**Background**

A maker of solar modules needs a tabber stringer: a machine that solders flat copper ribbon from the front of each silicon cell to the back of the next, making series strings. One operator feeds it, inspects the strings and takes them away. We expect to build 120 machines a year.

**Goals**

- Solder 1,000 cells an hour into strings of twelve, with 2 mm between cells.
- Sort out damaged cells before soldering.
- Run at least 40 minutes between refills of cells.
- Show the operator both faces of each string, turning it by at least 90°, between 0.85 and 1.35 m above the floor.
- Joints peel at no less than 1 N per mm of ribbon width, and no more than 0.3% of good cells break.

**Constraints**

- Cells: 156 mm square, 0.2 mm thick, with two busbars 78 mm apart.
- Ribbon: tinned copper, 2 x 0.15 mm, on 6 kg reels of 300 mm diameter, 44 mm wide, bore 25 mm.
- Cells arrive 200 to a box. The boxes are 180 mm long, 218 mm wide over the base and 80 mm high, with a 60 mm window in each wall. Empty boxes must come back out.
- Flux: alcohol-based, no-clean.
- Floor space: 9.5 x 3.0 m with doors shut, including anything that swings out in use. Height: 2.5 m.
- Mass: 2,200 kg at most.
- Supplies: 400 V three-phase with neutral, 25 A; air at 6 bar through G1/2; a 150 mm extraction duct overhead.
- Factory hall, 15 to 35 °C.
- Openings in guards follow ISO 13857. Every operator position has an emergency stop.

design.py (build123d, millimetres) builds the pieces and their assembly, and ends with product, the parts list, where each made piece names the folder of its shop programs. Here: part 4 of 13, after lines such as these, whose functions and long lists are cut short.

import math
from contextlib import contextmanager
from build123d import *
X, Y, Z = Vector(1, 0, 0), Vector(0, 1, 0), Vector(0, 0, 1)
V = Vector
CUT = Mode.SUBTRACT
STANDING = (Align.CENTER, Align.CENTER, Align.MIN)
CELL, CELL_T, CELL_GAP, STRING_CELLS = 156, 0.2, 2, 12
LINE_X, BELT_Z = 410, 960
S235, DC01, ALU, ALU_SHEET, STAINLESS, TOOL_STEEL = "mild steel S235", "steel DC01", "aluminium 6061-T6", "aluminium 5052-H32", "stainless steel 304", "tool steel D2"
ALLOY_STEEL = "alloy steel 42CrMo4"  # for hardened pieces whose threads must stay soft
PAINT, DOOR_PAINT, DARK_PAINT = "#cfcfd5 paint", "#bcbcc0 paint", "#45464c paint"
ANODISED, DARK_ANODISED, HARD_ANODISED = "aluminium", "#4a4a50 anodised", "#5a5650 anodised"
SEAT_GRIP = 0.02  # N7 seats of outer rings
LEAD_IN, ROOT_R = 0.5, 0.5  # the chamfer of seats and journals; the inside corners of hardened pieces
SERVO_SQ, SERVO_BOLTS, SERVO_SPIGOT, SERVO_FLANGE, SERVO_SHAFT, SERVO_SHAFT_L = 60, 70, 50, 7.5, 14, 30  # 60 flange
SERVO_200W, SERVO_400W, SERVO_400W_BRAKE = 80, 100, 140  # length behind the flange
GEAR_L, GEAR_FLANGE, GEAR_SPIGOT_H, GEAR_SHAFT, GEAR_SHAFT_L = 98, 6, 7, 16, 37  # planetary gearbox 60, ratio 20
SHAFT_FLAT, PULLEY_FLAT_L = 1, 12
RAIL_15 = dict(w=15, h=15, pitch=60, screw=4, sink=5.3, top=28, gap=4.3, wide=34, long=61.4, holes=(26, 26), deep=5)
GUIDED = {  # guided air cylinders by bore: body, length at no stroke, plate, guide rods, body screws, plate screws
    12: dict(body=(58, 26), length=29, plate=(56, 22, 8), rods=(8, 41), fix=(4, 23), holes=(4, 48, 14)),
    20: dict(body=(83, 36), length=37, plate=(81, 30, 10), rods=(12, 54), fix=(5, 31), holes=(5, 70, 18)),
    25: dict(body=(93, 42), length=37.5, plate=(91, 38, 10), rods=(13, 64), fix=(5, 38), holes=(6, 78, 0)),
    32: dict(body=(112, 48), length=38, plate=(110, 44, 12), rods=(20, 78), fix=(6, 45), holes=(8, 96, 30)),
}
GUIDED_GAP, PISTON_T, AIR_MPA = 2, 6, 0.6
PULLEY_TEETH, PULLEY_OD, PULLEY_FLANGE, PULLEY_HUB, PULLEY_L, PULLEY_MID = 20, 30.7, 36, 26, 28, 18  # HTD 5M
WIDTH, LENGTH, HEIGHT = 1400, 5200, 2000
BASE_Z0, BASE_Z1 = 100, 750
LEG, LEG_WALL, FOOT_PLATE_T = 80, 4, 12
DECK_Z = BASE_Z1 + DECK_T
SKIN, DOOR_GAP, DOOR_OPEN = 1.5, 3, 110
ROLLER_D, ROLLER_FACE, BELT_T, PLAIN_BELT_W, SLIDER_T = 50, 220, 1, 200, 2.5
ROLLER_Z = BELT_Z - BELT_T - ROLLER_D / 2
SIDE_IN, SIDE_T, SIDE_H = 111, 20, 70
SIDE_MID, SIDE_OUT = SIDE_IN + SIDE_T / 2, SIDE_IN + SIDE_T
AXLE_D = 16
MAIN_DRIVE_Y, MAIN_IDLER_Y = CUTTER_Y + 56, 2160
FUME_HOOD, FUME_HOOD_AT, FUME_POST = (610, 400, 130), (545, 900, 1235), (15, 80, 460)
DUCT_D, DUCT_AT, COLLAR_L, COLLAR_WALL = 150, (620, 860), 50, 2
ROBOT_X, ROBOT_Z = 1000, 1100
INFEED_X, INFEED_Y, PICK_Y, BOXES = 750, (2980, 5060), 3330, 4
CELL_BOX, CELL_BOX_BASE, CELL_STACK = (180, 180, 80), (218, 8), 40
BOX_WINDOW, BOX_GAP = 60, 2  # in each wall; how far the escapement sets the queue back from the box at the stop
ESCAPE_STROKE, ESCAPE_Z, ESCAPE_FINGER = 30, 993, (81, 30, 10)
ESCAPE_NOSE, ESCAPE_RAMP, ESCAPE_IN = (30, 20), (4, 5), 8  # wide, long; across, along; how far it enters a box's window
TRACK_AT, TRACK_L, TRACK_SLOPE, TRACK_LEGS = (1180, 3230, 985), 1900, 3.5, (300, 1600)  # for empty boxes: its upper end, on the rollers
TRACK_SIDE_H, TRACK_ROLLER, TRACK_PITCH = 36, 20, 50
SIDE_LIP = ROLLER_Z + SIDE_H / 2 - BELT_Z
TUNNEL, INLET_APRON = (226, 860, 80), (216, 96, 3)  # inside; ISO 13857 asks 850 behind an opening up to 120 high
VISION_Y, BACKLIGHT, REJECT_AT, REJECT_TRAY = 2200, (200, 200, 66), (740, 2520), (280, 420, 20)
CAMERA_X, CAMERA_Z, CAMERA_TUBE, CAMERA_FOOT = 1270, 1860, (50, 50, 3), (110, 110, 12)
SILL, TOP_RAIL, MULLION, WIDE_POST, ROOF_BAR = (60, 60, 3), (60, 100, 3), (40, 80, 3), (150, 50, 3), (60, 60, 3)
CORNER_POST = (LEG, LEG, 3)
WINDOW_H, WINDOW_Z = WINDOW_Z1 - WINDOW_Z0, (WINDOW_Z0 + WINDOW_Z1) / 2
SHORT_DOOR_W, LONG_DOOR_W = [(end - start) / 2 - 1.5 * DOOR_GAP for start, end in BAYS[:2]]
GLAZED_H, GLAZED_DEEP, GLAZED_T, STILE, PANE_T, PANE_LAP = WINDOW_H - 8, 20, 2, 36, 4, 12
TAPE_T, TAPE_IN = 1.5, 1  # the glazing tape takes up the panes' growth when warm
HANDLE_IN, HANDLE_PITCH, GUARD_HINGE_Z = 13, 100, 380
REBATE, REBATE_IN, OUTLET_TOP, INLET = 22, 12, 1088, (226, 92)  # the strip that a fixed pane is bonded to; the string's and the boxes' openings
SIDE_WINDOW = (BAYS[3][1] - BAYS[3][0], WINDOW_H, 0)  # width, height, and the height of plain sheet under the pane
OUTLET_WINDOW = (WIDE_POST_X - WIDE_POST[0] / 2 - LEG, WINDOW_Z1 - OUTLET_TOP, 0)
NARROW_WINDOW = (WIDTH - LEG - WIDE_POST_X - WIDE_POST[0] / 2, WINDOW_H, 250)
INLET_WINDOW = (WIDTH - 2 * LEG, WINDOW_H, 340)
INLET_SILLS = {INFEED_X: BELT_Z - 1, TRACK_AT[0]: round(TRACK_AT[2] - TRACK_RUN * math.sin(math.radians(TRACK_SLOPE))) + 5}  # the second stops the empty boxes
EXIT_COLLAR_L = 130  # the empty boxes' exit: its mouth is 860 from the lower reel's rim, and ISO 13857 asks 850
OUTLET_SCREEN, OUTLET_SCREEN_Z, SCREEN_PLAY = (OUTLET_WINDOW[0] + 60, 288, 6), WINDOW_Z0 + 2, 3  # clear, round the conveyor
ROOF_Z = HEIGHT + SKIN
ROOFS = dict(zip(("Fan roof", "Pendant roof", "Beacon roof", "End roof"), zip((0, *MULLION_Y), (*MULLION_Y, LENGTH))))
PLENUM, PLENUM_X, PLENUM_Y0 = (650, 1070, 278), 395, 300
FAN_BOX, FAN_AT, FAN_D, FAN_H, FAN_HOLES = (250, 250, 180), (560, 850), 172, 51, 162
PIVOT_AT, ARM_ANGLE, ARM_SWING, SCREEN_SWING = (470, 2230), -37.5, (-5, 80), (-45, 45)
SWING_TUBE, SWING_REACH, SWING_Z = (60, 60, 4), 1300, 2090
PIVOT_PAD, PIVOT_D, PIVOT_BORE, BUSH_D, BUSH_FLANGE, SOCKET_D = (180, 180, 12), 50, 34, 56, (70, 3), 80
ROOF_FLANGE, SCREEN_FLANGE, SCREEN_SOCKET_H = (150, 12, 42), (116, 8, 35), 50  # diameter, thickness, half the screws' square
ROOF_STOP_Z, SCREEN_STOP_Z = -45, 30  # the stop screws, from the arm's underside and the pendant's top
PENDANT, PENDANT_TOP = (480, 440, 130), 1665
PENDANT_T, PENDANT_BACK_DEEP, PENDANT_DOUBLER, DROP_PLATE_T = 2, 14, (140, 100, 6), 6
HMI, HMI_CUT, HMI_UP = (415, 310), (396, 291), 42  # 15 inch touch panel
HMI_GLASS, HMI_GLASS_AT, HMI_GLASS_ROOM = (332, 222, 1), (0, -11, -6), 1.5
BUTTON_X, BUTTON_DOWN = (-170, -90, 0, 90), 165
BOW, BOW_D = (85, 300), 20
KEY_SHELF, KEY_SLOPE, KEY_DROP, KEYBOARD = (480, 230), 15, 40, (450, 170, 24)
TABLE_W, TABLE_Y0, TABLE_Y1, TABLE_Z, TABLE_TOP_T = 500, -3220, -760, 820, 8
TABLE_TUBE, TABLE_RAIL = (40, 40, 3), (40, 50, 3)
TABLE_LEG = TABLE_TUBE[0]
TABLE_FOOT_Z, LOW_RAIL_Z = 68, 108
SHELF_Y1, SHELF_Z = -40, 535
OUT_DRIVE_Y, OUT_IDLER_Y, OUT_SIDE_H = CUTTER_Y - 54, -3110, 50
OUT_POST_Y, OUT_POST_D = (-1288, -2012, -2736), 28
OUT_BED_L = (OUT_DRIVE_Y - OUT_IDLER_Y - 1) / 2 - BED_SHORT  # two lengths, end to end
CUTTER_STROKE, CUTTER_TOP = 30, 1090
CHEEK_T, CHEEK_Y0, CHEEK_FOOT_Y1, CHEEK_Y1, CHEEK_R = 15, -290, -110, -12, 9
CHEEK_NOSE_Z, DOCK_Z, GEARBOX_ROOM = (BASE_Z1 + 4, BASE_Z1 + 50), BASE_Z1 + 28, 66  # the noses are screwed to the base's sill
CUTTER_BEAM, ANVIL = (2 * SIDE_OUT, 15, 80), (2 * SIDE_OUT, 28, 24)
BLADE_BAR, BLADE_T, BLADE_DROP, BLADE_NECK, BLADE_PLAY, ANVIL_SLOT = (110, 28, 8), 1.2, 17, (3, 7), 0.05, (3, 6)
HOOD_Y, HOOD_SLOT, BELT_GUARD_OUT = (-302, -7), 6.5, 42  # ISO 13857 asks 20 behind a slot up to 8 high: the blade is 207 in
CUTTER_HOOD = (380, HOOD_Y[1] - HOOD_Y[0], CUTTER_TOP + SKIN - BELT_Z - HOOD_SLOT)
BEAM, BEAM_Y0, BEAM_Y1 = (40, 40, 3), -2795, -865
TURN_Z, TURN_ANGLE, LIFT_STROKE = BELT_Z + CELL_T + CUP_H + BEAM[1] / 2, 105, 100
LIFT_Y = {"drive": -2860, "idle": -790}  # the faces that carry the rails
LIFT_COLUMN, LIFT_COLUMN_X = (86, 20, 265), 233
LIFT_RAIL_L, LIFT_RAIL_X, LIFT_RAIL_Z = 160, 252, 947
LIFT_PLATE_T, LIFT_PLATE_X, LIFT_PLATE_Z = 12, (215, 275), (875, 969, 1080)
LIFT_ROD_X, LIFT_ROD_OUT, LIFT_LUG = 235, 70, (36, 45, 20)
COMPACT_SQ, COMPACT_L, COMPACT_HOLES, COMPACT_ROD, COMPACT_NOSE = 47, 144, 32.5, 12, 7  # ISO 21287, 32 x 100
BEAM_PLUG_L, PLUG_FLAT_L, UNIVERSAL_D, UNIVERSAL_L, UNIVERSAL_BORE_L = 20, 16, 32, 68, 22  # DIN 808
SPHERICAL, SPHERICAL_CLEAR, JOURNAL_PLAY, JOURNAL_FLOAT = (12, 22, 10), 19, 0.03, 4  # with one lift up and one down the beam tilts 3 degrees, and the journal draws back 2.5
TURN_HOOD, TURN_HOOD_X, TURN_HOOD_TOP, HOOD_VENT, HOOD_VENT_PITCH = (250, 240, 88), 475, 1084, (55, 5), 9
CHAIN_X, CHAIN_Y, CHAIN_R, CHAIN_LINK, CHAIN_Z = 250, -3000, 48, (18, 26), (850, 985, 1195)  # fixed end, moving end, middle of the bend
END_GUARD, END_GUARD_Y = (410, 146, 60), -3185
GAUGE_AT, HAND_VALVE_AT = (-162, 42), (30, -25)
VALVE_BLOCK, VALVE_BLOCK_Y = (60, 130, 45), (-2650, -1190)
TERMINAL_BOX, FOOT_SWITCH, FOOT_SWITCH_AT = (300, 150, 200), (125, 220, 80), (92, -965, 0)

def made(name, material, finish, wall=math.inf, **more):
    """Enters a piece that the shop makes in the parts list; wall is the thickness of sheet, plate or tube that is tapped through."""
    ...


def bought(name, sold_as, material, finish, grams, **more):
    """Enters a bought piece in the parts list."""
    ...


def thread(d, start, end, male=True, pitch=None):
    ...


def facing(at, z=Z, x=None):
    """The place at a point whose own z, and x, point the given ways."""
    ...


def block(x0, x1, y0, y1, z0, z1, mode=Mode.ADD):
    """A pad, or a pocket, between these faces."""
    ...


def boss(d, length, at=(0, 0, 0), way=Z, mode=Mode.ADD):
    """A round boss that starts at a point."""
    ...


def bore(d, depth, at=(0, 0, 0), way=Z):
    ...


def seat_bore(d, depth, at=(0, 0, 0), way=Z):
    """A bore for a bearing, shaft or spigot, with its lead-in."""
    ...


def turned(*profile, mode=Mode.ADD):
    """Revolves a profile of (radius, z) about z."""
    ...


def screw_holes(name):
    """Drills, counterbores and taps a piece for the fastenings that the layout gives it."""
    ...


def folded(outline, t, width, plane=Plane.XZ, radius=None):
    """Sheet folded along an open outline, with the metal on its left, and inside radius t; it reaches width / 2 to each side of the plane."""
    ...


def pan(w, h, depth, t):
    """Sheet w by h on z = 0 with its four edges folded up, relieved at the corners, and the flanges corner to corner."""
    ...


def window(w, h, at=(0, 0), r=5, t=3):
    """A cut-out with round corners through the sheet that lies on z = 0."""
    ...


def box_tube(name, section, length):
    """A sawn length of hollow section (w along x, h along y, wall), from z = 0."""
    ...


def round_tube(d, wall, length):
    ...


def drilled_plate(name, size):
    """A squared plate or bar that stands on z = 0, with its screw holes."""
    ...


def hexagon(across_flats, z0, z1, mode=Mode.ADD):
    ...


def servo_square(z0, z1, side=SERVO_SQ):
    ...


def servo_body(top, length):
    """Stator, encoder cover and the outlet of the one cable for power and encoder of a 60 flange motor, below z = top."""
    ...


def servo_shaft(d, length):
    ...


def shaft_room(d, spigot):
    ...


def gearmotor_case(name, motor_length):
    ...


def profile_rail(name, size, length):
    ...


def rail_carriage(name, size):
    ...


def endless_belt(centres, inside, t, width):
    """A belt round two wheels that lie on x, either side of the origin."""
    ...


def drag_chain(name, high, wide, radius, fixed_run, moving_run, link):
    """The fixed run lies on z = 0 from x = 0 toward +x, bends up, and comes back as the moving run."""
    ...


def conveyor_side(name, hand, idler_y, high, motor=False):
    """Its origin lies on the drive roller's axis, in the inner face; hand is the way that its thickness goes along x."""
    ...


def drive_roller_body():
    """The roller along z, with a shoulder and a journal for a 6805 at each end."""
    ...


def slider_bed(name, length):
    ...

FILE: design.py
@bought("Infeed belt", "endless polyurethane conveyor belt 200 x 1, polyester ply, 4300 long", "rubber", "#3a3a3c plastic", 950, flexible=True)
def make_infeed_belt():
    return endless_belt(INFEED_Y[1] - INFEED_Y[0], ROLLER_D, BELT_T, PLAIN_BELT_W)


@bought("Cell box", "stack box for 156 mm cells, pocket 158", "PP ESD", "#2e2e32 plastic", 420)
def make_cell_box():
    with BuildPart() as box:
        Box(*CELL_BOX, align=STANDING)
        Box(CELL_BOX_BASE[0], CELL_BOX[1], CELL_BOX_BASE[1], align=STANDING)
        with Locations((0, 0, CELL_BOX_BASE[1])):
            for w, length in ((CELL + 2, CELL + 2), (CELL_BOX[0], BOX_WINDOW), (BOX_WINDOW, CELL_BOX[1])):
                Box(w, length, CELL_BOX[2], align=STANDING, mode=CUT)
    return box.part


@bought("Cell stack", "stack of 200 silicon cells, 156 mm", "silicon", "#1b2a5e plastic", 2270, prop=True)
def make_cell_stack():
    with BuildPart() as stack:
        Box(CELL, CELL, CELL_STACK, align=STANDING)
    return stack.part


@made("Escapement post", ALU, ANODISED)
def make_escapement_post():
    return drilled_plate("Escapement post", (20, 60, ESCAPE_Z - GUIDED[20]["body"][1] / 2 - DECK_Z))


@made("Escapement stop", ALU, ANODISED)
def make_escapement_stop():
    (w, h, t), half = ESCAPE_FINGER, ESCAPE_NOSE[0] / 2
    tip = t + ESCAPE_NOSE[1]
    with BuildPart() as stop:
        with BuildSketch(Plane.XZ) as outline:  # the nose enters the second box's window, and its ramp sets the queue back
            right = [(w / 2, 0), (w / 2, t), (half, t), (half, tip - ESCAPE_RAMP[1]), (half - ESCAPE_RAMP[0], tip)]
            Polygon(*right, *[(-x, z) for x, z in right[::-1]], align=None)
            for s in (-1, 1):
                fillet(outline.vertices().sort_by_distance((s * half, t, 0))[0], 9)
        extrude(amount=h / 2, both=True)
        screw_holes("Escapement stop")
    return stop.part


@bought("Empty box track", "gravity roller track 222 x 1900, free rollers 20 at 50, on two stands", "aluminium", ANODISED, 5200)
def make_empty_box_track():
    with BuildPart() as bed:  # its rollers are drawn in one with it
        for s in (-1, 1):
            block(s * SIDE_IN, s * SIDE_OUT, 0, TRACK_L, SIDE_LIP - TRACK_SIDE_H, SIDE_LIP)
        with Locations((0, TRACK_L / 2, -TRACK_ROLLER / 2)), GridLocations(1, TRACK_PITCH, 1, TRACK_L // TRACK_PITCH):
            Cylinder(TRACK_ROLLER / 2, 2 * SIDE_IN, rotation=(0, 90, 0))
    with BuildPart() as track:
        add(bed.part, rotation=(-TRACK_SLOPE, 0, 0))
        floor = DECK_Z - TRACK_AT[2]
        for y in TRACK_LEGS:
            block(-SIDE_OUT, SIDE_OUT, y - 20, y + 20, floor, floor + 5)
            for s in (-1, 1):
                block(s * SIDE_IN, s * SIDE_OUT, y - 10, y + 10, floor, -y * math.tan(math.radians(TRACK_SLOPE)))
        screw_holes("Empty box track")
    return track.part


@made("Box tunnel", ALU_SHEET, ANODISED)
def make_box_tunnel():
    w, length, h = TUNNEL
    with BuildPart() as tunnel:
        folded([(-SIDE_OUT, 0), (-w / 2, 0), (-w / 2, h), (w / 2, h), (w / 2, 0), (SIDE_OUT, 0)], SKIN, length)
        screw_holes("Box tunnel")
    return tunnel.part


@made("Inlet apron", DC01, PAINT)
def make_inlet_apron():
    return drilled_plate("Inlet apron", INLET_APRON)


@made("Exit collar", DC01, PAINT)
def make_exit_collar():
    with BuildPart() as collar:  # folded from one strip, with a welded seam
        with BuildSketch():
            RectangleRounded(INLET[0] + 2 * GLAZED_T, INLET[1] + 2 * GLAZED_T, 2 * GLAZED_T)
            RectangleRounded(*INLET, GLAZED_T, mode=CUT)
        extrude(amount=EXIT_COLLAR_L)
    return collar.part


# ---- Vision station
@bought("Backlight table", "LED backlight 200 x 200 with opal glass, 24 V 20 W", "aluminium and glass", "white plastic", 1500)
def make_backlight_table():
    with BuildPart() as light:
        Box(*BACKLIGHT, align=STANDING)
        Box(2 * SIDE_OUT, BACKLIGHT[1], 4, align=STANDING)
        screw_holes("Backlight table")
    return light.part


@made("Reject tray", STAINLESS, "stainless steel")
def make_reject_tray():
    with BuildPart() as tray:
        pan(*REJECT_TRAY, SKIN)
        screw_holes("Reject tray")
    return tray.part


@made("Camera foot", S235, PAINT)
def make_camera_foot():
    return drilled_plate("Camera foot", CAMERA_FOOT)


@made("Camera post", S235, PAINT)
def make_camera_post():
    return box_tube("Camera post", CAMERA_TUBE, CAMERA_Z - DECK_Z - CAMERA_FOOT[2])


@made("Camera boom", S235, PAINT, wall=CAMERA_TUBE[2])
def make_camera_boom():
    return box_tube("Camera boom", CAMERA_TUBE, CAMERA_X + CAMERA_TUBE[0] / 2 - ROBOT_X + 50)


@bought("Camera", "smart camera 5 MP with 35 mm lens and ring light, 24 V 12 W", "aluminium", "black paint", 650)
def make_camera():
    with BuildPart() as camera:
        block(-42, 42, -22, 22, -4, 0)
        block(-25, 25, -22, 22, -70, 0)
        turned((0, -120), (14, -120), (14, -135), (45, -135), (45, -115), (19, -112), (19, -70), (0, -70))
        screw_holes("Camera")
    return camera.part


# ---- Guard
@made("Corner post", S235, PAINT)
def make_corner_post():
    return box_tube("Corner post", CORNER_POST, HEIGHT - BASE_Z1)


@made("Outlet post", S235, PAINT, wall=CORNER_POST[2])
def make_outlet_post():
    return box_tube("Outlet post", CORNER_POST, HEIGHT - BASE_Z1)


@made("Side sill", S235, PAINT, wall=SILL[2])
def make_side_sill():
    return box_tube("Side sill", SILL, LENGTH - 2 * LEG)


@made("End sill", S235, PAINT)
def make_end_sill():
    return box_tube("End sill", SILL, WIDTH - 2 * LEG)


@made("Short sill", S235, PAINT)
def make_short_sill():
    return box_tube("Short sill", SILL, WIDTH - 2 * LEG - OUTLET_WINDOW[0])


@made("Outlet sill", S235, PAINT)
def make_outlet_sill():
    return box_tube("Outlet sill", SILL, OUTLET_WINDOW[0] - 2)  # part of the base, so that the guard lifts off past the conveyor


@made("Side top rail", S235, PAINT, wall=TOP_RAIL[2])
def make_side_top_rail():
    return box_tube("Side top rail", TOP_RAIL, LENGTH - 2 * LEG)


@made("Rear top rail", S235, PAINT, wall=TOP_RAIL[2])
def make_rear_top_rail():
    return box_tube("Rear top rail", TOP_RAIL, LENGTH - 2 * LEG)


@made("End top rail", S235, PAINT)
def make_end_top_rail():
    return box_tube("End top rail", TOP_RAIL, WIDTH - 2 * LEG)


@made("Mullion", S235, PAINT)
def make_mullion():
    return box_tube("Mullion", MULLION, WINDOW_H)


@made("Wide post", S235, PAINT, wall=WIDE_POST[2])
def make_wide_post():
    return box_tube("Wide post", WIDE_POST, WINDOW_H)


@made("Roof bar", S235, PAINT)
def make_roof_bar():
    return box_tube("Roof bar", ROOF_BAR, WIDTH - 2 * TOP_RAIL[0])


@made("Plenum bar", S235, PAINT, wall=ROOF_BAR[2])
def make_plenum_bar():
    return box_tube("Plenum bar", ROOF_BAR, WIDTH - 2 * TOP_RAIL[0])


def roof_sheet(name):
    return drilled_plate(name, (WIDTH - 4, ROOFS[name][1] - ROOFS[name][0] - 2, SKIN))


@made("Fan roof", DC01, PAINT)
def make_fan_roof():
    return roof_sheet("Fan roof")


@made("Pendant roof", DC01, PAINT)
def make_pendant_roof():
    return roof_sheet("Pendant roof")


@made("Beacon roof", DC01, PAINT)
def make_beacon_roof():
    return roof_sheet("Beacon roof")


@made("End roof", DC01, PAINT)
def make_end_roof():
    return roof_sheet("End roof")


def glazed_door(name, w):
    with BuildPart() as door:
        pan(w, GLAZED_H, GLAZED_DEEP, GLAZED_T)
        window(w - 2 * STILE, GLAZED_H - 2 * STILE)
        screw_holes(name)
    return door.part


def pane(w, h):
    """A pane for an opening w by h."""
    with BuildPart() as sheet:
        with BuildSketch():
            RectangleRounded(w + 2 * PANE_LAP, h + 2 * PANE_LAP, 6)
        extrude(amount=PANE_T)
    return sheet.part


@made("Short guard door", DC01, PAINT, wall=GLAZED_T)
def make_short_guard_door():
    return glazed_door("Short guard door", SHORT_DOOR_W)


@made("Long guard door", DC01, PAINT, wall=GLAZED_T)
def make_long_guard_door():
    return glazed_door("Long guard door", LONG_DOOR_W)


@made("Short door pane", "PC", "clear")
def make_short_door_pane():
    return pane(SHORT_DOOR_W - 2 * STILE, GLAZED_H - 2 * STILE)


@made("Long door pane", "PC", "clear")
def make_long_door_pane():
    return pane(LONG_DOOR_W - 2 * STILE, GLAZED_H - 2 * STILE)


def window_frame(size, inlet=False):
    w, h, plain = size
    with BuildPart() as frame:
        Box(w, h, GLAZED_T, align=STANDING)
        window(w - 2 * REBATE, h - plain - 2 * REBATE, (0, plain / 2))
        if inlet:
            for x, sill in INLET_SILLS.items():
                window(*INLET, (x - WIDTH / 2, sill + INLET[1] / 2 - WINDOW_Z), r=2)
            screw_holes("Inlet window frame")
    return frame.part


def window_opening(size):
    return size[0] - 2 * REBATE, size[1] - size[2] - 2 * REBATE


def window_pane(size):
    return pane(*window_opening(size))


@made("Side window frame", DC01, PAINT)
def make_side_window_frame():
    return window_frame(SIDE_WINDOW)


@made("Side window pane", "PC", "clear")
def make_side_window_pane():
    return window_pane(SIDE_WINDOW)


@made("Outlet window frame", DC01, PAINT)
def make_outlet_window_frame():
    return window_frame(OUTLET_WINDOW)


@made("Outlet screen", "PC", "clear")
def make_outlet_screen():
    w, h, t = OUTLET_SCREEN
    with BuildPart() as screen:  # the conveyor passes through its notch, and the cutter's hood covers the rest of that
        with BuildSketch():
            RectangleRounded(w, h, 5, align=(Align.CENTER, Align.MIN))
            with Locations((LINE_X - LEG - OUTLET_WINDOW[0] / 2, ROLLER_Z - SIDE_H / 2 - SCREEN_PLAY - OUTLET_SCREEN_Z)):
                RectangleRounded(2 * (SIDE_OUT + SCREEN_PLAY), h, 5, align=(Align.CENTER, Align.MIN), mode=CUT)
        extrude(amount=t)
        screw_holes("Outlet screen")
    return screen.part


@made("Outlet window pane", "PC", "clear")
def make_outlet_window_pane():
    return window_pane(OUTLET_WINDOW)


@made("Narrow window frame", DC01, PAINT)
def make_narrow_window_frame():
    return window_frame(NARROW_WINDOW)


@made("Narrow window pane", "PC", "clear")
def make_narrow_window_pane():
    return window_pane(NARROW_WINDOW)


@made("Inlet window frame", DC01, PAINT, wall=GLAZED_T)
def make_inlet_window_frame():
    return window_frame(INLET_WINDOW, inlet=True)


@made("Inlet window pane", "PC", "clear")
def make_inlet_window_pane():
    return window_pane(INLET_WINDOW)


def glazing_tape(w, h):
    """Tape laid all round an opening w by h, under the pane's lap."""
    with BuildPart() as tape:
        with BuildSketch():
            RectangleRounded(w + 2 * (PANE_LAP - TAPE_IN), h + 2 * (PANE_LAP - TAPE_IN), 5)
            Rectangle(w + 2 * TAPE_IN, h + 2 * TAPE_IN, mode=CUT)
        extrude(amount=TAPE_T)
    return tape.part


TAPE = "double-sided acrylic foam glazing tape 10 x 1.5"


@bought("Short door tape", TAPE + ", for the short door", "foam", "grey plastic", 40)
def make_short_door_tape():
    return glazing_tape(SHORT_DOOR_W - 2 * STILE, GLAZED_H - 2 * STILE)


@bought("Long door tape", TAPE + ", for the long door", "foam", "grey plastic", 42)
def make_long_door_tape():
    return glazing_tape(LONG_DOOR_W - 2 * STILE, GLAZED_H - 2 * STILE)


@bought("Side window tape", TAPE + ", for the side window", "foam", "grey plastic", 36)
def make_side_window_tape():
    return glazing_tape(*window_opening(SIDE_WINDOW))


@bought("Outlet window tape", TAPE + ", for the outlet window", "foam", "grey plastic", 38)
def make_outlet_window_tape():
    return glazing_tape(*window_opening(OUTLET_WINDOW))


@bought("Narrow window tape", TAPE + ", for the narrow window", "foam", "grey plastic", 24)
def make_narrow_window_tape():
    return glazing_tape(*window_opening(NARROW_WINDOW))


@bought("Inlet window tape", TAPE + ", for the inlet window", "foam", "grey plastic", 46)
def make_inlet_window_tape():
    return glazing_tape(*window_opening(INLET_WINDOW))


@bought("Door handle", "bridge handle, 100 centres, M5 inserts", "PA6", "black plastic", 45)
def make_door_handle():
    with BuildPart() as handle:
        with BuildSketch(Plane.YZ):
            RectangleRounded(HANDLE_PITCH + 18, 76, 16)
            RectangleRounded(HANDLE_PITCH - 18, 52, 8, mode=CUT)
            Rectangle(2 * HANDLE_PITCH, 50, align=(Align.CENTER, Align.MIN), mode=CUT)
        extrude(amount=9, both=True)
        screw_holes("Door handle")
    return handle.part


@bought("Door safety switch", "coded magnetic safety switch for double doors, with holding magnets, 24 V, 2 NC", "PBT", "#3c3c40 plastic", 90)
def make_door_safety_switch():
    return drilled_plate("Door safety switch", (30, 110, 25))


@bought("Door switch magnet", "coded actuator magnet 14 x 10, stud M4", "PBT", "#3c3c40 plastic", 8, threads=[thread(4, (0, 0, 0), (0, 0, 4))])
def make_door_switch_magnet():
    with BuildPart() as magnet:
        hexagon(13, -10, 0)
        boss(4, 4)
    return magnet.part


@bought("Beacon", "LED signal beacon 40, red, 24 V 2 W, neck M22", "PC", "#6a1c22 plastic", 90, threads=[thread(22, (0, 0, 0), (0, 0, -14))])
def make_beacon():
    with BuildPart() as beacon:
        turned((0, -14), (11, -14), (11, 0), (16, 0), (16, 8), (7, 12), (7, 70), (20, 75), (20, 128), (14, 135), (0, 135))
    return beacon.part


# ---- Exhaust
@made("Fume plenum", DC01, DARK_PAINT)
def make_fume_plenum():
    with BuildPart() as plenum:
        pan(*PLENUM, SKIN)
        with BuildSketch(Plane.YZ.offset(-PLENUM[0] / 2)):  # these slots draw the warm air from under the roof
            with Locations((0, 105)):
                with GridLocations(120, 1, 8, 1):
                    SlotOverall(140, 10, rotation=90)
        extrude(amount=SKIN, mode=CUT)
        screw_holes("Fume plenum")
    return plenum.part


@bought("Exhaust hose", "corrugated aluminium exhaust hose 150 with a worm clamp at each end", "aluminium", "#6c6468 paint", 520)
def make_exhaust_hose():
    length, r = HEIGHT - 2 - PLENUM[2] - FUME_HOOD_AT[2] - 10, DUCT_D / 2
    folds = [(r + (8 if k % 2 else 1.5), COLLAR_L + k * (length - 2 * COLLAR_L) / 24) for k in range(25)]
    with BuildPart() as hose:
        turned((r, 0), (r + 1.5, 0), *folds, (r + 1.5, length), (r, length))
    return hose.part


@made("Fan box", DC01, PAINT)
def make_fan_box():
    with BuildPart() as box:
        pan(*FAN_BOX, SKIN)
        bore(DUCT_D - 2 * COLLAR_WALL, SKIN)
        screw_holes("Fan box")
    return box.part


EXHAUST_FAN = "axial fan 172 x 51 with external rotor motor, 230 V 35 W, 400 m3/h"


@bought("Exhaust fan housing", EXHAUST_FAN, "aluminium", "black paint", 700)
def make_exhaust_fan_housing():
    with BuildPart() as housing:
        boss(FAN_D, FAN_H)
        bore(DUCT_D, FAN_H)
        for angle in (45, 135):
            Box(DUCT_D + 4, 8, 4, rotation=(0, 0, angle), align=STANDING)
        turned((0, 0), (30, 0), (30, 8), (5, 8), (5, 20), (20, 20), (20, 36), (0, 36))
        screw_holes("Exhaust fan housing")
    return housing.part


@bought("Exhaust fan rotor", EXHAUST_FAN, "PBT", "black plastic", 220)
def make_exhaust_fan_rotor():
    with BuildPart() as rotor:
        boss(60, 36, (0, 0, 10))
        with Locations((0, 0, 28)):
            with PolarLocations(46, 5):
                Box(48, 40, 2, rotation=(40, 0, 0))
        turned((0, 10), (5.1, 10), (5.1, 19.9), (20.5, 19.9), (20.5, 36.1), (0, 36.1), mode=CUT)
    return rotor.part

# ---- Pendant
@made("Pivot pad", S235, PAINT, wall=PIVOT_PAD[2])
def make_pivot_pad():
    return drilled_plate("Pivot pad", PIVOT_PAD)


def swivel_socket(name, flange, high, recess=0):
    with BuildPart() as socket:
        turned((BUSH_D / 2, 0), (flange[0] / 2, 0), (flange[0] / 2, flange[1]), (SOCKET_D / 2, flange[1]), (SOCKET_D / 2, high - 2), (SOCKET_D / 2 - 2, high), (BUSH_D / 2, high))
        if recess:
            bore(BUSH_FLANGE[0] + 1, recess)
        screw_holes(name)
    return socket.part


def swivel_bush(name, length):
    with BuildPart() as bush:
        boss(BUSH_D + 0.05, length)  # pressed into its socket
        chamfer(bush.edges().group_by(Axis.Z)[-1], 1)
        boss(*BUSH_FLANGE, way=-Z)
        bore(PIVOT_D, length + BUSH_FLANGE[1], (0, 0, length), -Z)
        screw_holes(name)
    return bush.part


def stop_slot(z, swing):
    """The stop screw's tip runs in this slot, whose ends limit the swing."""
    with BuildSketch(Plane.XZ.rotated((0, 0, 90 - swing[1]))) as section:
        with Locations((PIVOT_D / 2, z)):
            Rectangle(10, 8.05)
    revolve(section.sketch, Axis.Z, swing[1] - swing[0], mode=CUT)
    for angle in swing:
        way = V(math.sin(math.radians(angle)), math.cos(math.radians(angle)), 0)
        bore(8.1, 10, way * (PIVOT_D / 2 - 5.5) + Z * z, way)


@made("Roof socket", S235, PAINT)
def make_roof_socket():
    return swivel_socket("Roof socket", ROOF_FLANGE, SWING_Z - 5 - BUSH_FLANGE[1] - ROOF_Z)


@made("Roof bush", "bronze CuSn12", "bronze")
def make_roof_bush():
    return swivel_bush("Roof bush", 78)


@made("Roof pivot", S235, PAINT)
def make_roof_pivot():
    with BuildPart() as pivot:  # it hangs from the arm's underside
        boss(BUSH_FLANGE[0], 5, way=-Z)
        boss(PIVOT_D - 0.08, 85, way=-Z)
        bore(PIVOT_BORE, 85, way=-Z)
        chamfer(pivot.edges().group_by(Axis.Z)[0] + pivot.edges().group_by(Axis.Z)[-1].sort_by(SortBy.RADIUS)[:1], 1.5)
        stop_slot(ROOF_STOP_Z, ARM_SWING)
    return pivot.part


@made("Screen socket", S235, PAINT)
def make_screen_socket():
    return swivel_socket("Screen socket", SCREEN_FLANGE, SCREEN_SOCKET_H, recess=9)


@made("Screen bush", "bronze CuSn12", "bronze")
def make_screen_bush():
    return swivel_bush("Screen bush", SCREEN_SOCKET_H - 9)


@made("Screen pivot", S235, PAINT)
def make_screen_pivot():
    with BuildPart() as pivot:  # the pendant hangs on its collar
        boss(BUSH_FLANGE[0], 5.5, (0, 0, 0.5))
        boss(PIVOT_D - 0.08, SCREEN_SOCKET_H + 9.5, (0, 0, 0.5))
        bore(PIVOT_BORE, SCREEN_SOCKET_H + 10)
        chamfer(pivot.edges().group_by(Axis.Z)[-1] + pivot.edges().group_by(Axis.Z)[0].sort_by(SortBy.RADIUS)[:1], 1.5)
        stop_slot(SCREEN_STOP_Z, [-a for a in SCREEN_SWING[::-1]])
    return pivot.part


@made("Drop tube plate", S235, PAINT)
def make_drop_tube_plate():
    with BuildPart() as plate:
        Box(*SWING_TUBE[:2], DROP_PLATE_T, align=STANDING)
        bore(PIVOT_BORE, DROP_PLATE_T)
    return plate.part


def mitred_tube(name, length):
    """The mitre passes through the axis at z = 0, with its short side toward +x."""
    with BuildPart() as tube:
        with Locations((0, 0, -SWING_TUBE[0])):
            add(box_tube("", SWING_TUBE, length + SWING_TUBE[0]))
        split(bisect_by=Plane((0, 0, 0), z_dir=(-1, 0, 1)))
        screw_holes(name)
    return tube.part


@made("Swing arm", S235, PAINT)
def make_swing_arm():
    return mitred_tube("Swing arm", SWING_REACH + 50)


@made("Drop tube", S235, PAINT)
def make_drop_tube():
    return mitred_tube("Drop tube", SWING_Z + SWING_TUBE[0] / 2 - PENDANT_TOP - SCREEN_SOCKET_H - 16)


@made("Pendant case", DC01, PAINT, wall=2)
def make_pendant_case():
    with BuildPart() as case:  # its own y points down
        pan(*PENDANT, PENDANT_T)
        window(*HMI_CUT, (0, -HMI_UP), r=1)
        for x in BUTTON_X:
            bore(22.3, 2, (x, BUTTON_DOWN, 0))  # IEC 60947-5-1, 22 mm
        screw_holes("Pendant case")
    return case.part


@made("Pendant back", DC01, PAINT, wall=2)
def make_pendant_back():
    with BuildPart() as back:
        pan(PENDANT[0] - 4, PENDANT[1] - 5, PENDANT_BACK_DEEP, PENDANT_T)
        screw_holes("Pendant back")
    return back.part


@made("Pendant doubler", S235, PAINT, wall=PENDANT_DOUBLER[2])
def make_pendant_doubler():
    return drilled_plate("Pendant doubler", PENDANT_DOUBLER)  # the case hangs by it


PANEL_PC = "panel PC with 15 inch touch screen, frame tapped M4, 24 V 45 W"


@bought("Touch panel", PANEL_PC, "aluminium", "black plastic", 4300)
def make_touch_panel():
    with BuildPart() as panel:
        with BuildSketch():
            RectangleRounded(*HMI, 6)
        extrude(amount=-6)
        Box(HMI_CUT[0] - 2, HMI_CUT[1] - 2, 75, align=STANDING)
        block(-100, 100, -40, 90, 75, 98)  # the computer behind the display
        with Locations(HMI_GLASS_AT):
            Box(HMI_GLASS[0] + 2 * HMI_GLASS_ROOM, HMI_GLASS[1] + 2 * HMI_GLASS_ROOM, HMI_GLASS[2], align=STANDING, mode=CUT)
        screw_holes("Touch panel")
    return panel.part


@bought("Touch panel screen", PANEL_PC, "glass", "#f4f6fa plastic", 250)
def make_touch_panel_screen():
    with BuildPart() as screen:
        with Locations(HMI_GLASS_AT):
            Box(*HMI_GLASS, align=STANDING)
    return screen.part


@bought("Push button", "push button 22 mm, flush, momentary, 1 NO", "PA6", "#303036 plastic", 40, threads=[thread(22, (0, 0, 0), (0, 0, 14))])
def make_push_button():
    with BuildPart() as button:
        turned((0, 45), (0, -11), (13, -11), (15, -4), (15, 0), (11, 0), (11, 14), (10, 14), (10, 45))
    return button.part


@bought("Pendant handle", "tubular bow handle 20, 300 centres, M6", "aluminium", "white paint", 210)
def make_pendant_handle():
    with BuildPart() as handle:
        with BuildLine(Plane.XZ) as path:
            FilletPolyline((0, -BOW[1] / 2), (BOW[0], -BOW[1] / 2), (BOW[0], BOW[1] / 2), (0, BOW[1] / 2), radius=60)
        with BuildSketch(Plane.YZ):
            with Locations((0, -BOW[1] / 2)):
                Circle(BOW_D / 2)
        sweep(path=path.line)
        screw_holes("Pendant handle")
    return handle.part


@made("Keyboard shelf", DC01, PAINT)
def make_keyboard_shelf():
    c, s = math.cos(math.radians(KEY_SLOPE)), math.sin(math.radians(KEY_SLOPE))
    front = (-KEY_SHELF[1] * c, -KEY_DROP - KEY_SHELF[1] * s)
    with BuildPart() as shelf:
        folded([(70, 0), (0, 0), (0, -KEY_DROP), front, (front[0] - 14 * s, front[1] + 14 * c)], PENDANT_T, KEY_SHELF[0], Plane.YZ)
        screw_holes("Keyboard shelf")
    return shelf.part


@bought("Keyboard", "industrial keyboard with touch pad, USB, M4 inserts", "ABS", "black plastic", 900)
def make_keyboard():
    with BuildPart() as keyboard:
        Box(*KEYBOARD[:2], KEYBOARD[2] - 4, align=STANDING)
        with Locations((-45, 0, 0)):
            with GridLocations(22, 26, 15, 5):
                Box(18, 21, KEYBOARD[2], align=STANDING)
        block(135, 210, -40, 40, KEYBOARD[2] - 5, KEYBOARD[2], CUT)  # touch pad
        screw_holes("Keyboard")
    return keyboard.part


# ---- Outer table
@made("Table leg", S235, PAINT, wall=TABLE_TUBE[2])
def make_table_leg():
    return box_tube("Table leg", TABLE_TUBE, TABLE_Z - TABLE_TOP_T - TABLE_FOOT_Z - FOOT_PLATE_T)


@made("Table foot plate", S235, PAINT, wall=FOOT_PLATE_T)
def make_table_foot_plate():
    return drilled_plate("Table foot plate", (TABLE_LEG, TABLE_LEG, FOOT_PLATE_T))


@made("Table top rail", S235, PAINT, wall=TABLE_RAIL[2])
def make_table_top_rail():
    return box_tube("Table top rail", TABLE_RAIL, TABLE_Y1 - TABLE_Y0 - 2 * TABLE_LEG)


@made("Table low rail", S235, PAINT)
def make_table_low_rail():
    return box_tube("Table low rail", TABLE_TUBE, TABLE_Y1 - TABLE_Y0 - 2 * TABLE_LEG)


@made("Table end rail", S235, PAINT)
def make_table_end_rail():
    return box_tube("Table end rail", TABLE_RAIL, TABLE_W - 2 * TABLE_LEG)


@made("Table cross rail", S235, PAINT)
def make_table_cross_rail():
    return box_tube("Table cross rail", TABLE_TUBE, TABLE_W - 2 * TABLE_LEG)


@made("Shelf rail", S235, PAINT, wall=TABLE_TUBE[2])
def make_shelf_rail():
    return box_tube("Shelf rail", TABLE_TUBE, SHELF_Y1 - TABLE_Y1 - TABLE_LEG)


@made("Shelf leg", S235, PAINT)
def make_shelf_leg():
    return box_tube("Shelf leg", TABLE_TUBE, SHELF_Z - TABLE_TOP_T - LOW_RAIL_Z + TABLE_LEG / 2)


@made("Table top", "aluminium tooling plate", "#dedee4 paint", wall=TABLE_TOP_T)
def make_table_top():
    return drilled_plate("Table top", (TABLE_W, TABLE_Y1 - TABLE_Y0, TABLE_TOP_T))


@made("Shelf plate", "aluminium tooling plate", PAINT, wall=TABLE_TOP_T)
def make_shelf_plate():
    return drilled_plate("Shelf plate", (TABLE_W, SHELF_Y1 - TABLE_Y1 - 2, TABLE_TOP_T))


# ---- Outfeed conveyor
@made("Outfeed front side", ALU, ANODISED)
def make_outfeed_front_side():
    return conveyor_side("Outfeed front side", -1, OUT_IDLER_Y - OUT_DRIVE_Y, OUT_SIDE_H)


@made("Outfeed rear side", ALU, ANODISED)
def make_outfeed_rear_side():
    return conveyor_side("Outfeed rear side", 1, OUT_IDLER_Y - OUT_DRIVE_Y, OUT_SIDE_H)


@made("Outfeed drive roller", ALU, ANODISED)
def make_outfeed_drive_roller():
    end = SIDE_OUT + 8 + 2 * PULLEY_MID
    with BuildPart() as roller:
        drive_roller_body()
        boss(SERVO_SHAFT, end, way=-Z)
        chamfer(roller.edges().sort_by(Axis.Z)[0], LEAD_IN)
        block(SERVO_SHAFT / 2 - SHAFT_FLAT, SERVO_SHAFT, -SERVO_SHAFT, SERVO_SHAFT, -end, PULLEY_FLAT_L - end, CUT)  # flat for the pulley's set screw
    return roller.part


@made("Outfeed bed", STAINLESS, "stainless steel", wall=SLIDER_T)
def make_outfeed_bed():
    return slider_bed("Outfeed bed", OUT_BED_L)


@bought("Outfeed belt", "endless polyurethane conveyor belt 200 x 1, polyester ply, 6070 long, white", "rubber", "#f2f0ec plastic", 1300, flexible=True)
def make_outfeed_belt():
    return endless_belt(OUT_DRIVE_Y - OUT_IDLER_Y, ROLLER_D, BELT_T, PLAIN_BELT_W)


@made("Outfeed post", ALU, ANODISED)
def make_outfeed_post():
    with BuildPart() as post:
        boss(OUT_POST_D, ROLLER_Z - OUT_SIDE_H / 2 - TABLE_Z)
        screw_holes("Outfeed post")
    return post.part


OUTFEED_MOTOR = "AC servo gearmotor 0.2 kW with one-cable encoder, right-angle planetary gearbox 60, ratio 8"


@bought("Outfeed gearmotor case", OUTFEED_MOTOR, "aluminium and steel", "black paint", 2600)
def make_outfeed_gearmotor_case():
    with BuildPart() as motor:
        boss(SERVO_SQ - 1, GEAR_L, way=-Z)
        servo_square(-GEAR_L - 18, -GEAR_L)
        servo_body(-GEAR_L - 18, SERVO_200W)
    with BuildPart() as case:
        servo_square(-2 * GEAR_FLANGE, 0)  # tapped flange
        boss(SERVO_SPIGOT, 3)
        boss(SERVO_SQ - 1, 40, way=-Z)
        block(-31, 31, -31, 31, -102, -40)  # bevel stage
        with Locations(facing((-25, 0, -71), X, Z)):
            add(motor.part)
        shaft_room(SERVO_SHAFT, 3)
        screw_holes("Outfeed gearmotor case")
    return case.part


@bought("Outfeed gearmotor shaft", OUTFEED_MOTOR, "steel C45", "steel", 64)
def make_outfeed_gearmotor_shaft():
    return servo_shaft(SERVO_SHAFT, SERVO_SHAFT_L)


# ---- String cutter
def cutter_cheek(name, driven):
    """It stands on the shelf, and its origin lies in the plane of the enclosure's end."""
    (nose0, nose1), top, axis = [z - SHELF_Z for z in CHEEK_NOSE_Z], CUTTER_TOP - SHELF_Z, ROLLER_Z - SHELF_Z
    with BuildPart() as cheek:
        with BuildSketch(Plane.YZ) as outline:
            Polygon((CHEEK_Y0, 0), (CHEEK_FOOT_Y1, 0), (CHEEK_FOOT_Y1, nose0), (0, nose0), (0, nose1), (CHEEK_Y1, nose1), (CHEEK_Y1, top), (CHEEK_Y0, top), align=None)
            for corner in ((CHEEK_FOOT_Y1, nose0), (CHEEK_Y1, nose1)):
                fillet(outline.vertices().sort_by_distance(corner)[0], CHEEK_R)
            if not driven:
                with Locations((MAIN_DRIVE_Y + GEARBOX_ROOM / 2, axis)):  # for the suction belt's gearmotor
                    RectangleRounded(2 * GEARBOX_ROOM, GEARBOX_ROOM, CHEEK_R, mode=CUT)
        extrude(amount=CHEEK_T / 2, both=True)
        if driven:
            bore(20, CHEEK_T, (-CHEEK_T / 2, OUT_DRIVE_Y, axis), X)
        screw_holes(name)
    return cheek.part


@made("Cutter front cheek", ALU, ANODISED)
def make_cutter_front_cheek():
    return cutter_cheek("Cutter front cheek", True)


@made("Cutter rear cheek", ALU, ANODISED)
def make_cutter_rear_cheek():
    return cutter_cheek("Cutter rear cheek", False)


@made("Cutter beam", ALU, DARK_ANODISED)
def make_cutter_beam():
    return drilled_plate("Cutter beam", CUTTER_BEAM)


@made("Cutter anvil", ALLOY_STEEL, "ground steel")
def make_cutter_anvil():
    with BuildPart() as anvil:
        Box(*ANVIL, align=STANDING)
        block(-SIDE_OUT, SIDE_OUT, -BLADE_T / 2 - BLADE_PLAY, ANVIL_SLOT[0] - BLADE_T / 2 - BLADE_PLAY, ANVIL[2] - ANVIL_SLOT[1], ANVIL[2], CUT)  # the blade shears against this slot's edge
        fillet(anvil.edges().filter_by(Axis.X).group_by(Axis.Z)[1], ROOT_R)
        screw_holes("Cutter anvil")
    return anvil.part


@made("Cutter blade", TOOL_STEEL, "ground steel")
def make_cutter_blade():
    neck_z = BLADE_NECK[1] - BLADE_DROP
    with BuildPart() as blade:
        with BuildSketch(Plane.YZ) as section:
            Polygon((-BLADE_T / 2, 0), (-BLADE_T / 2, -BLADE_DROP), (BLADE_T / 2, 1 - BLADE_DROP), (BLADE_T / 2, neck_z), (BLADE_NECK[0], neck_z), (BLADE_NECK[0], 0), align=None)
            Rectangle(*BLADE_BAR[1:], align=(Align.CENTER, Align.MIN))
            for root in ((-BLADE_T / 2, 0), (BLADE_T / 2, neck_z), (BLADE_NECK[0], 0)):
                fillet(section.vertices().sort_by_distance(root)[0], ROOT_R)
        extrude(amount=BLADE_BAR[0] / 2, both=True)
        screw_holes("Cutter blade")
    return blade.part


@made("Cutter hood", DC01, "#e6e6ea paint")
def make_cutter_hood():
    with BuildPart() as hood:
        pan(*CUTTER_HOOD, SKIN)
        with BuildSketch(Plane.XZ.offset(-CUTTER_HOOD[1] / 2)):  # sight slots
            with Locations((-85, 62)):
                with GridLocations(1, 12, 1, 3):
                    SlotOverall(180, 8)
        with BuildSketch(Plane.YZ.offset(-CUTTER_HOOD[0] / 2)):
            with Locations((CUTTER_HOOD[1] / 2 - 80, 62)):
                with GridLocations(1, 12, 1, 3):
                    SlotOverall(135, 8)
        extrude(amount=SKIN, mode=CUT)
        for s in (-1, 1):  # over the suction conveyor's sides
            block(s * (SIDE_IN - 2), s * (SIDE_OUT + 2), -CUTTER_HOOD[1], 0, CUTTER_TOP - BELT_Z - SIDE_LIP, CUTTER_HOOD[2], CUT)
        screw_holes("Cutter hood")
    return hood.part


@made("Outfeed belt guard", DC01, "#e6e6ea paint")
def make_outfeed_belt_guard():
    near, far = CHEEK_Y0 - SKIN, CHEEK_FOOT_Y1 - SKIN
    with BuildPart() as guard:
        folded([(near, BELT_GUARD_OUT + CHEEK_T), (near, 0), (far, 0), (far, BELT_GUARD_OUT)], SKIN, BELT_Z + HOOD_SLOT - SHELF_Z - 2)
        screw_holes("Outfeed belt guard")
    return guard.part


# ---- String turner
@made("Lift column", ALU, ANODISED)
def make_lift_column():
    return drilled_plate("Lift column", LIFT_COLUMN)


@made("Lift cover", DC01, PAINT)
def make_lift_cover():
    with BuildPart() as cover:
        folded([(20, 45), (-SKIN, 45), (-SKIN, -44), (18, -44)], SKIN, LIFT_COLUMN[2] - 2, Plane.XY)
        screw_holes("Lift cover")
    return cover.part


@bought("Lift rail", "profile rail and carriage 15, standard, 160 long, 11.4 kN", "bearing steel", "ground steel", 232)
def make_lift_rail():
    return profile_rail("Lift rail", RAIL_15, LIFT_RAIL_L)


@bought("Lift carriage", "profile rail and carriage 15, standard, 160 long, 11.4 kN", "bearing steel", "ground steel", 180)
def make_lift_carriage():
    return rail_carriage("Lift carriage", RAIL_15)


LIFT_CYLINDER = "compact air cylinder 32 x 100, inside thread M8, with two reed switches and pilot check valve"


@bought("Lift cylinder body", LIFT_CYLINDER, "aluminium", ANODISED, 500)
def make_lift_cylinder_body():
    with BuildPart() as body:
        with BuildSketch():
            RectangleRounded(COMPACT_SQ, COMPACT_SQ, 4.7)
            with PolarLocations(COMPACT_SQ / 2, 4):
                Rectangle(6, 5.2, mode=CUT)  # sensor grooves
        extrude(amount=COMPACT_L)
        bore(32, LIFT_STROKE + PISTON_T, (0, 0, 18))
        bore(COMPACT_ROD + 0.2, COMPACT_L, (0, 0, 18))
        screw_holes("Lift cylinder body")
    return body.part


@bought("Lift cylinder rod", LIFT_CYLINDER, "stainless steel", "stainless steel", 118)
def make_lift_cylinder_rod():
    with BuildPart() as rod:
        boss(31.8, PISTON_T, (0, 0, 18))
        boss(COMPACT_ROD, COMPACT_L + COMPACT_NOSE - 18, (0, 0, 18))
        screw_holes("Lift cylinder rod")
    return rod.part


def lift_plate(name, reach, seat, depth, through):
    """Its origin lies on the turning axis, in the face toward -y."""
    (x0, x1), (z0, z1, z2) = [x - LINE_X for x in LIFT_PLATE_X], [z - TURN_Z for z in LIFT_PLATE_Z]
    with BuildPart() as plate:
        with BuildSketch(Plane.XZ) as outline:
            Polygon((x0, z0), (x1, z0), (x1, z1), (reach, z1), (reach, z2), (x0, z2), align=None)
            fillet(outline.vertices().sort_by_distance((x1, z1, 0))[0], 9)
        extrude(amount=-LIFT_PLATE_T)
        seat_bore(seat, depth, way=Y)
        bore(through, LIFT_PLATE_T, way=Y)
        screw_holes(name)
    return plate.part


@made("Drive lift plate", ALU, ANODISED, wall=LIFT_PLATE_T)
def make_drive_lift_plate():
    return lift_plate("Drive lift plate", 150, SERVO_SPIGOT, LIFT_PLATE_T, SERVO_SPIGOT)


@made("Idle lift plate", ALU, ANODISED, wall=LIFT_PLATE_T)
def make_idle_lift_plate():
    return lift_plate("Idle lift plate", 35, SPHERICAL[1] - SEAT_GRIP, SPHERICAL[2], SPHERICAL_CLEAR)


@made("Lift lug", ALU, ANODISED)
def make_lift_lug():
    return drilled_plate("Lift lug", LIFT_LUG)


@made("Cup beam", "aluminium 6063-T6", "#e6e6ea paint", wall=BEAM[2])
def make_cup_beam():
    return box_tube("Cup beam", BEAM, BEAM_Y1 - BEAM_Y0)  # closed by its plugs, it is the cups' vacuum manifold


@made("Beam drive plug", ALU, "#e6e6ea paint")
def make_beam_drive_plug():
    end = BEAM_PLUG_L + UNIVERSAL_BORE_L
    with BuildPart() as plug:
        Box(*BEAM[:2], BEAM_PLUG_L, align=STANDING)
        boss(GEAR_SHAFT, end)
        chamfer(plug.edges().sort_by(Axis.Z)[-1], LEAD_IN)
        block(GEAR_SHAFT / 2 - SHAFT_FLAT, GEAR_SHAFT, -GEAR_SHAFT, GEAR_SHAFT, end - PLUG_FLAT_L, end, CUT)  # flat for the joint's set screw
    return plug.part


@bought("Universal joint", "single universal joint DIN 808 G, bores 16, 32 x 68, with set screws and boot, 100 N m", "steel", "black steel", 290)
def make_universal_joint():
    with BuildPart() as universal:  # its forks and cross lie under the boot
        boss(UNIVERSAL_D, UNIVERSAL_L)
        for z in (-8, 0, 8):
            boss(UNIVERSAL_D + 6, 5, (0, 0, UNIVERSAL_L / 2 + z - 2.5))
        bore(GEAR_SHAFT, UNIVERSAL_BORE_L)
        bore(GEAR_SHAFT, UNIVERSAL_BORE_L, (0, 0, UNIVERSAL_L), -Z)
        screw_holes("Universal joint")
    return universal.part


@bought("Spherical bearing", "spherical plain bearing 12 x 22 x 10, self-lubricating polymer ball and housing, tilts 16 degrees, 1.4 kN", "POM", "black plastic", 4)
def make_spherical_bearing():
    d, outside, width = SPHERICAL
    return round_tube(outside, (outside - d) / 2, width)  # ball and housing in one


@made("Beam idle plug", ALU, "#e6e6ea paint")
def make_beam_idle_plug():
    plate = LIFT_Y["idle"] - RAIL_15["top"] - LIFT_PLATE_T - BEAM_Y1
    with BuildPart() as plug:
        Box(*BEAM[:2], BEAM_PLUG_L, align=STANDING)
        boss(AXLE_D, plate - JOURNAL_FLOAT)
        boss(SPHERICAL[0] - JOURNAL_PLAY, plate + SPHERICAL[2] + JOURNAL_FLOAT)
        chamfer(plug.edges().sort_by(Axis.Z)[-1], LEAD_IN)
    return plug.part


TURN_MOTOR = "AC servo gearmotor 0.4 kW with one-cable absolute encoder and 1.3 N m brake, planetary gearbox 60, ratio 20"


@bought("Turn gearmotor case", TURN_MOTOR, "aluminium and steel", "black paint", 3100)
def make_turn_gearmotor_case():
    return gearmotor_case("Turn gearmotor case", SERVO_400W_BRAKE)


@bought("Turn gearmotor shaft", TURN_MOTOR, "alloy steel 42CrMo4", "steel", 110)
def make_turn_gearmotor_shaft():
    return servo_shaft(GEAR_SHAFT, GEAR_SHAFT_L)


@made("Turn drive hood", DC01, "#dedee4 paint", wall=2)
def make_turn_drive_hood():
    x = LINE_X - TURN_HOOD_X
    with BuildPart() as hood:
        pan(*TURN_HOOD, 2)
        block(x - 36, x + 36, -TURN_HOOD[1], TURN_HOOD[1], TURN_HOOD_TOP - TURN_Z - 50, TURN_HOOD[2], CUT)  # the gearmotor passes both end walls
        with BuildSketch(Plane.XZ.offset(-TURN_HOOD[1] / 2)):  # cooling slots beside the motor, and a sight hole
            with Locations((x + 54, TURN_HOOD[2] / 2)):
                with GridLocations(HOOD_VENT_PITCH, 1, 3, 1):
                    SlotOverall(*HOOD_VENT, rotation=90)
            with Locations((x + 110, TURN_HOOD[2] / 2)):
                Circle(5)
        extrude(amount=2, mode=CUT)
        screw_holes("Turn drive hood")
    return hood.part


@bought("Lift drag chain", "drag chain 13 x 18 inside, R 48, travel 100", "pa6 glass filled", "black plastic", 150)
def make_lift_drag_chain():
    return drag_chain("Lift drag chain", *CHAIN_LINK, CHAIN_R, CHAIN_Z[2] - CHAIN_Z[0], CHAIN_Z[2] - CHAIN_Z[1], 30)


@made("Chain foot bracket", DC01, PAINT, wall=3)
def make_chain_foot_bracket():
    with BuildPart() as bracket:
        folded([(0, CHAIN_Z[0] + 40 - TABLE_Z), (0, 0), (30, 0)], 3, 36, Plane.YZ)
        screw_holes("Chain foot bracket")
    return bracket.part


@made("Chain carrier", ALU_SHEET, ANODISED)
def make_chain_carrier():
    x = CHAIN_X - TURN_HOOD_X + TURN_HOOD[0] / 2
    with BuildPart() as carrier:
        folded([(0, -28), (0, 0), (x - 18, 0)], 2, 40, Plane.XY)
        block(x - 10, x + 10, -2, 0, -LIFT_STROKE - 50, 0)  # the cable is tied to this tail, and again to its tab
        folded([(x, 0), (x - 16, 0), (x - 16, 76)], 2, 30, Plane.XY.offset(-80))
        screw_holes("Chain carrier")
    return carrier.part


@made("End guard", DC01, "#dedee4 paint")
def make_end_guard():
    with BuildPart() as guard:
        pan(*END_GUARD, SKIN)
        for x, z in (GAUGE_AT, HAND_VALVE_AT):
            bore(22.3, SKIN, (x, -z, 0))
        screw_holes("End guard")
    return guard.part


@bought("Vacuum gauge", "panel vacuum gauge 50, -1 to 0 bar, neck M22", "steel", "#55555c paint", 110, threads=[thread(22, (0, 0, 0), (0, 0, 14))])
def make_vacuum_gauge():
    with BuildPart() as gauge:
        turned((0, -12), (18, -12), (18, -16), (23, -16), (25, -13), (25, 0), (11, 0), (11, 14), (0, 14))
    return gauge.part


@bought("Vacuum gauge dial", "panel vacuum gauge 50, -1 to 0 bar, neck M22", "acrylic", "white plastic", 4)
def make_vacuum_gauge_dial():
    with BuildPart() as dial:
        boss(36, 3, (0, 0, -15))
    return dial.part


@bought("Release valve body", "hand lever valve 3/2, G1/8, detented, neck M22", "aluminium", "#55555c paint", 120, threads=[thread(22, (0, 0, 0), (0, 0, 14))])
def make_release_valve_body():
    with BuildPart() as valve:
        turned((0, -14), (20, -14), (20, 0), (11, 0), (11, 30), (0, 30))
    return valve.part


@bought("Release valve lever", "hand lever valve 3/2, G1/8, detented, neck M22", "PA6", "black plastic", 30)
def make_release_valve_lever():
    with BuildPart() as lever:
        with BuildSketch(Plane.XY.offset(-14)):
            Circle(16)
            SlotCenterPoint((52, 0), (104, 0), 16)
        extrude(amount=-12)
    return lever.part


@bought("Table valve block", "fieldbus valve block with three 5/2 solenoid valves, throttles, a 0.5 bar regulator in the lowering line and two inputs, 24 V 3 W", "aluminium", "#4f6ea6 paint", 520)
def make_table_valve_block():
    with BuildPart() as valves:
        Box(*VALVE_BLOCK[:2], 18, align=STANDING)
        with GridLocations(1, 28, 1, 3):
            Box(VALVE_BLOCK[0], 24, VALVE_BLOCK[2], align=STANDING)
        screw_holes("Table valve block")
    return valves.part


@bought("Table terminal box", "steel terminal box 300 x 200 x 150 with 24 V fieldbus inputs and outputs", "steel", DOOR_PAINT, 3400)
def make_table_terminal_box():
    w, deep, h = TERMINAL_BOX
    with BuildPart() as box:
        block(-w / 2 + 2, w / 2 - 2, -deep / 2 + 15, deep / 2, 0, h - 2)
        block(-w / 2, w / 2, -deep / 2, -deep / 2 + 15, 0, h)  # lid
        block(-w / 2 - 20, w / 2 + 20, -15, 15, 0, 3)  # feet
        screw_holes("Table terminal box")
    return box.part


@bought("Foot switch", "foot switch with guard, momentary, 10 A", "aluminium", "black paint", 800)
def make_foot_switch():
    w, length, h = FOOT_SWITCH
    with BuildPart() as switch:
        with BuildSketch(Plane.YZ):
            Polygon((-length / 2, 0), (length / 2, 0), (length / 2, h - 20), (length / 2 - 25, h), (-15, h), (-50, 14), (-length / 2, 12), align=None)
        extrude(amount=w / 2, both=True)
        block(4 - w / 2, w / 2 - 4, -length / 2, length / 2 - 40, 8, h - 4, CUT)
    return switch.part


@bought("Foot switch pedal", "foot switch with guard, momentary, 10 A", "PA6", "black plastic", 90)
def make_foot_switch_pedal():
    w, length, _ = FOOT_SWITCH
    with BuildPart() as pedal:
        with BuildSketch(Plane.YZ):
            Polygon((8 - length / 2, 8), (length / 2 - 40, 8), (length / 2 - 40, 36), (8 - length / 2, 22), align=None)
        extrude(amount=w / 2 - 20, both=True)
    return pedal.part


STATION = "slim emergency stop station, 40 mm head, twist release, 2 NC, cable entries at the end and in the back"
bought("Stop station head", STATION, "pa6", "red plastic", 14)
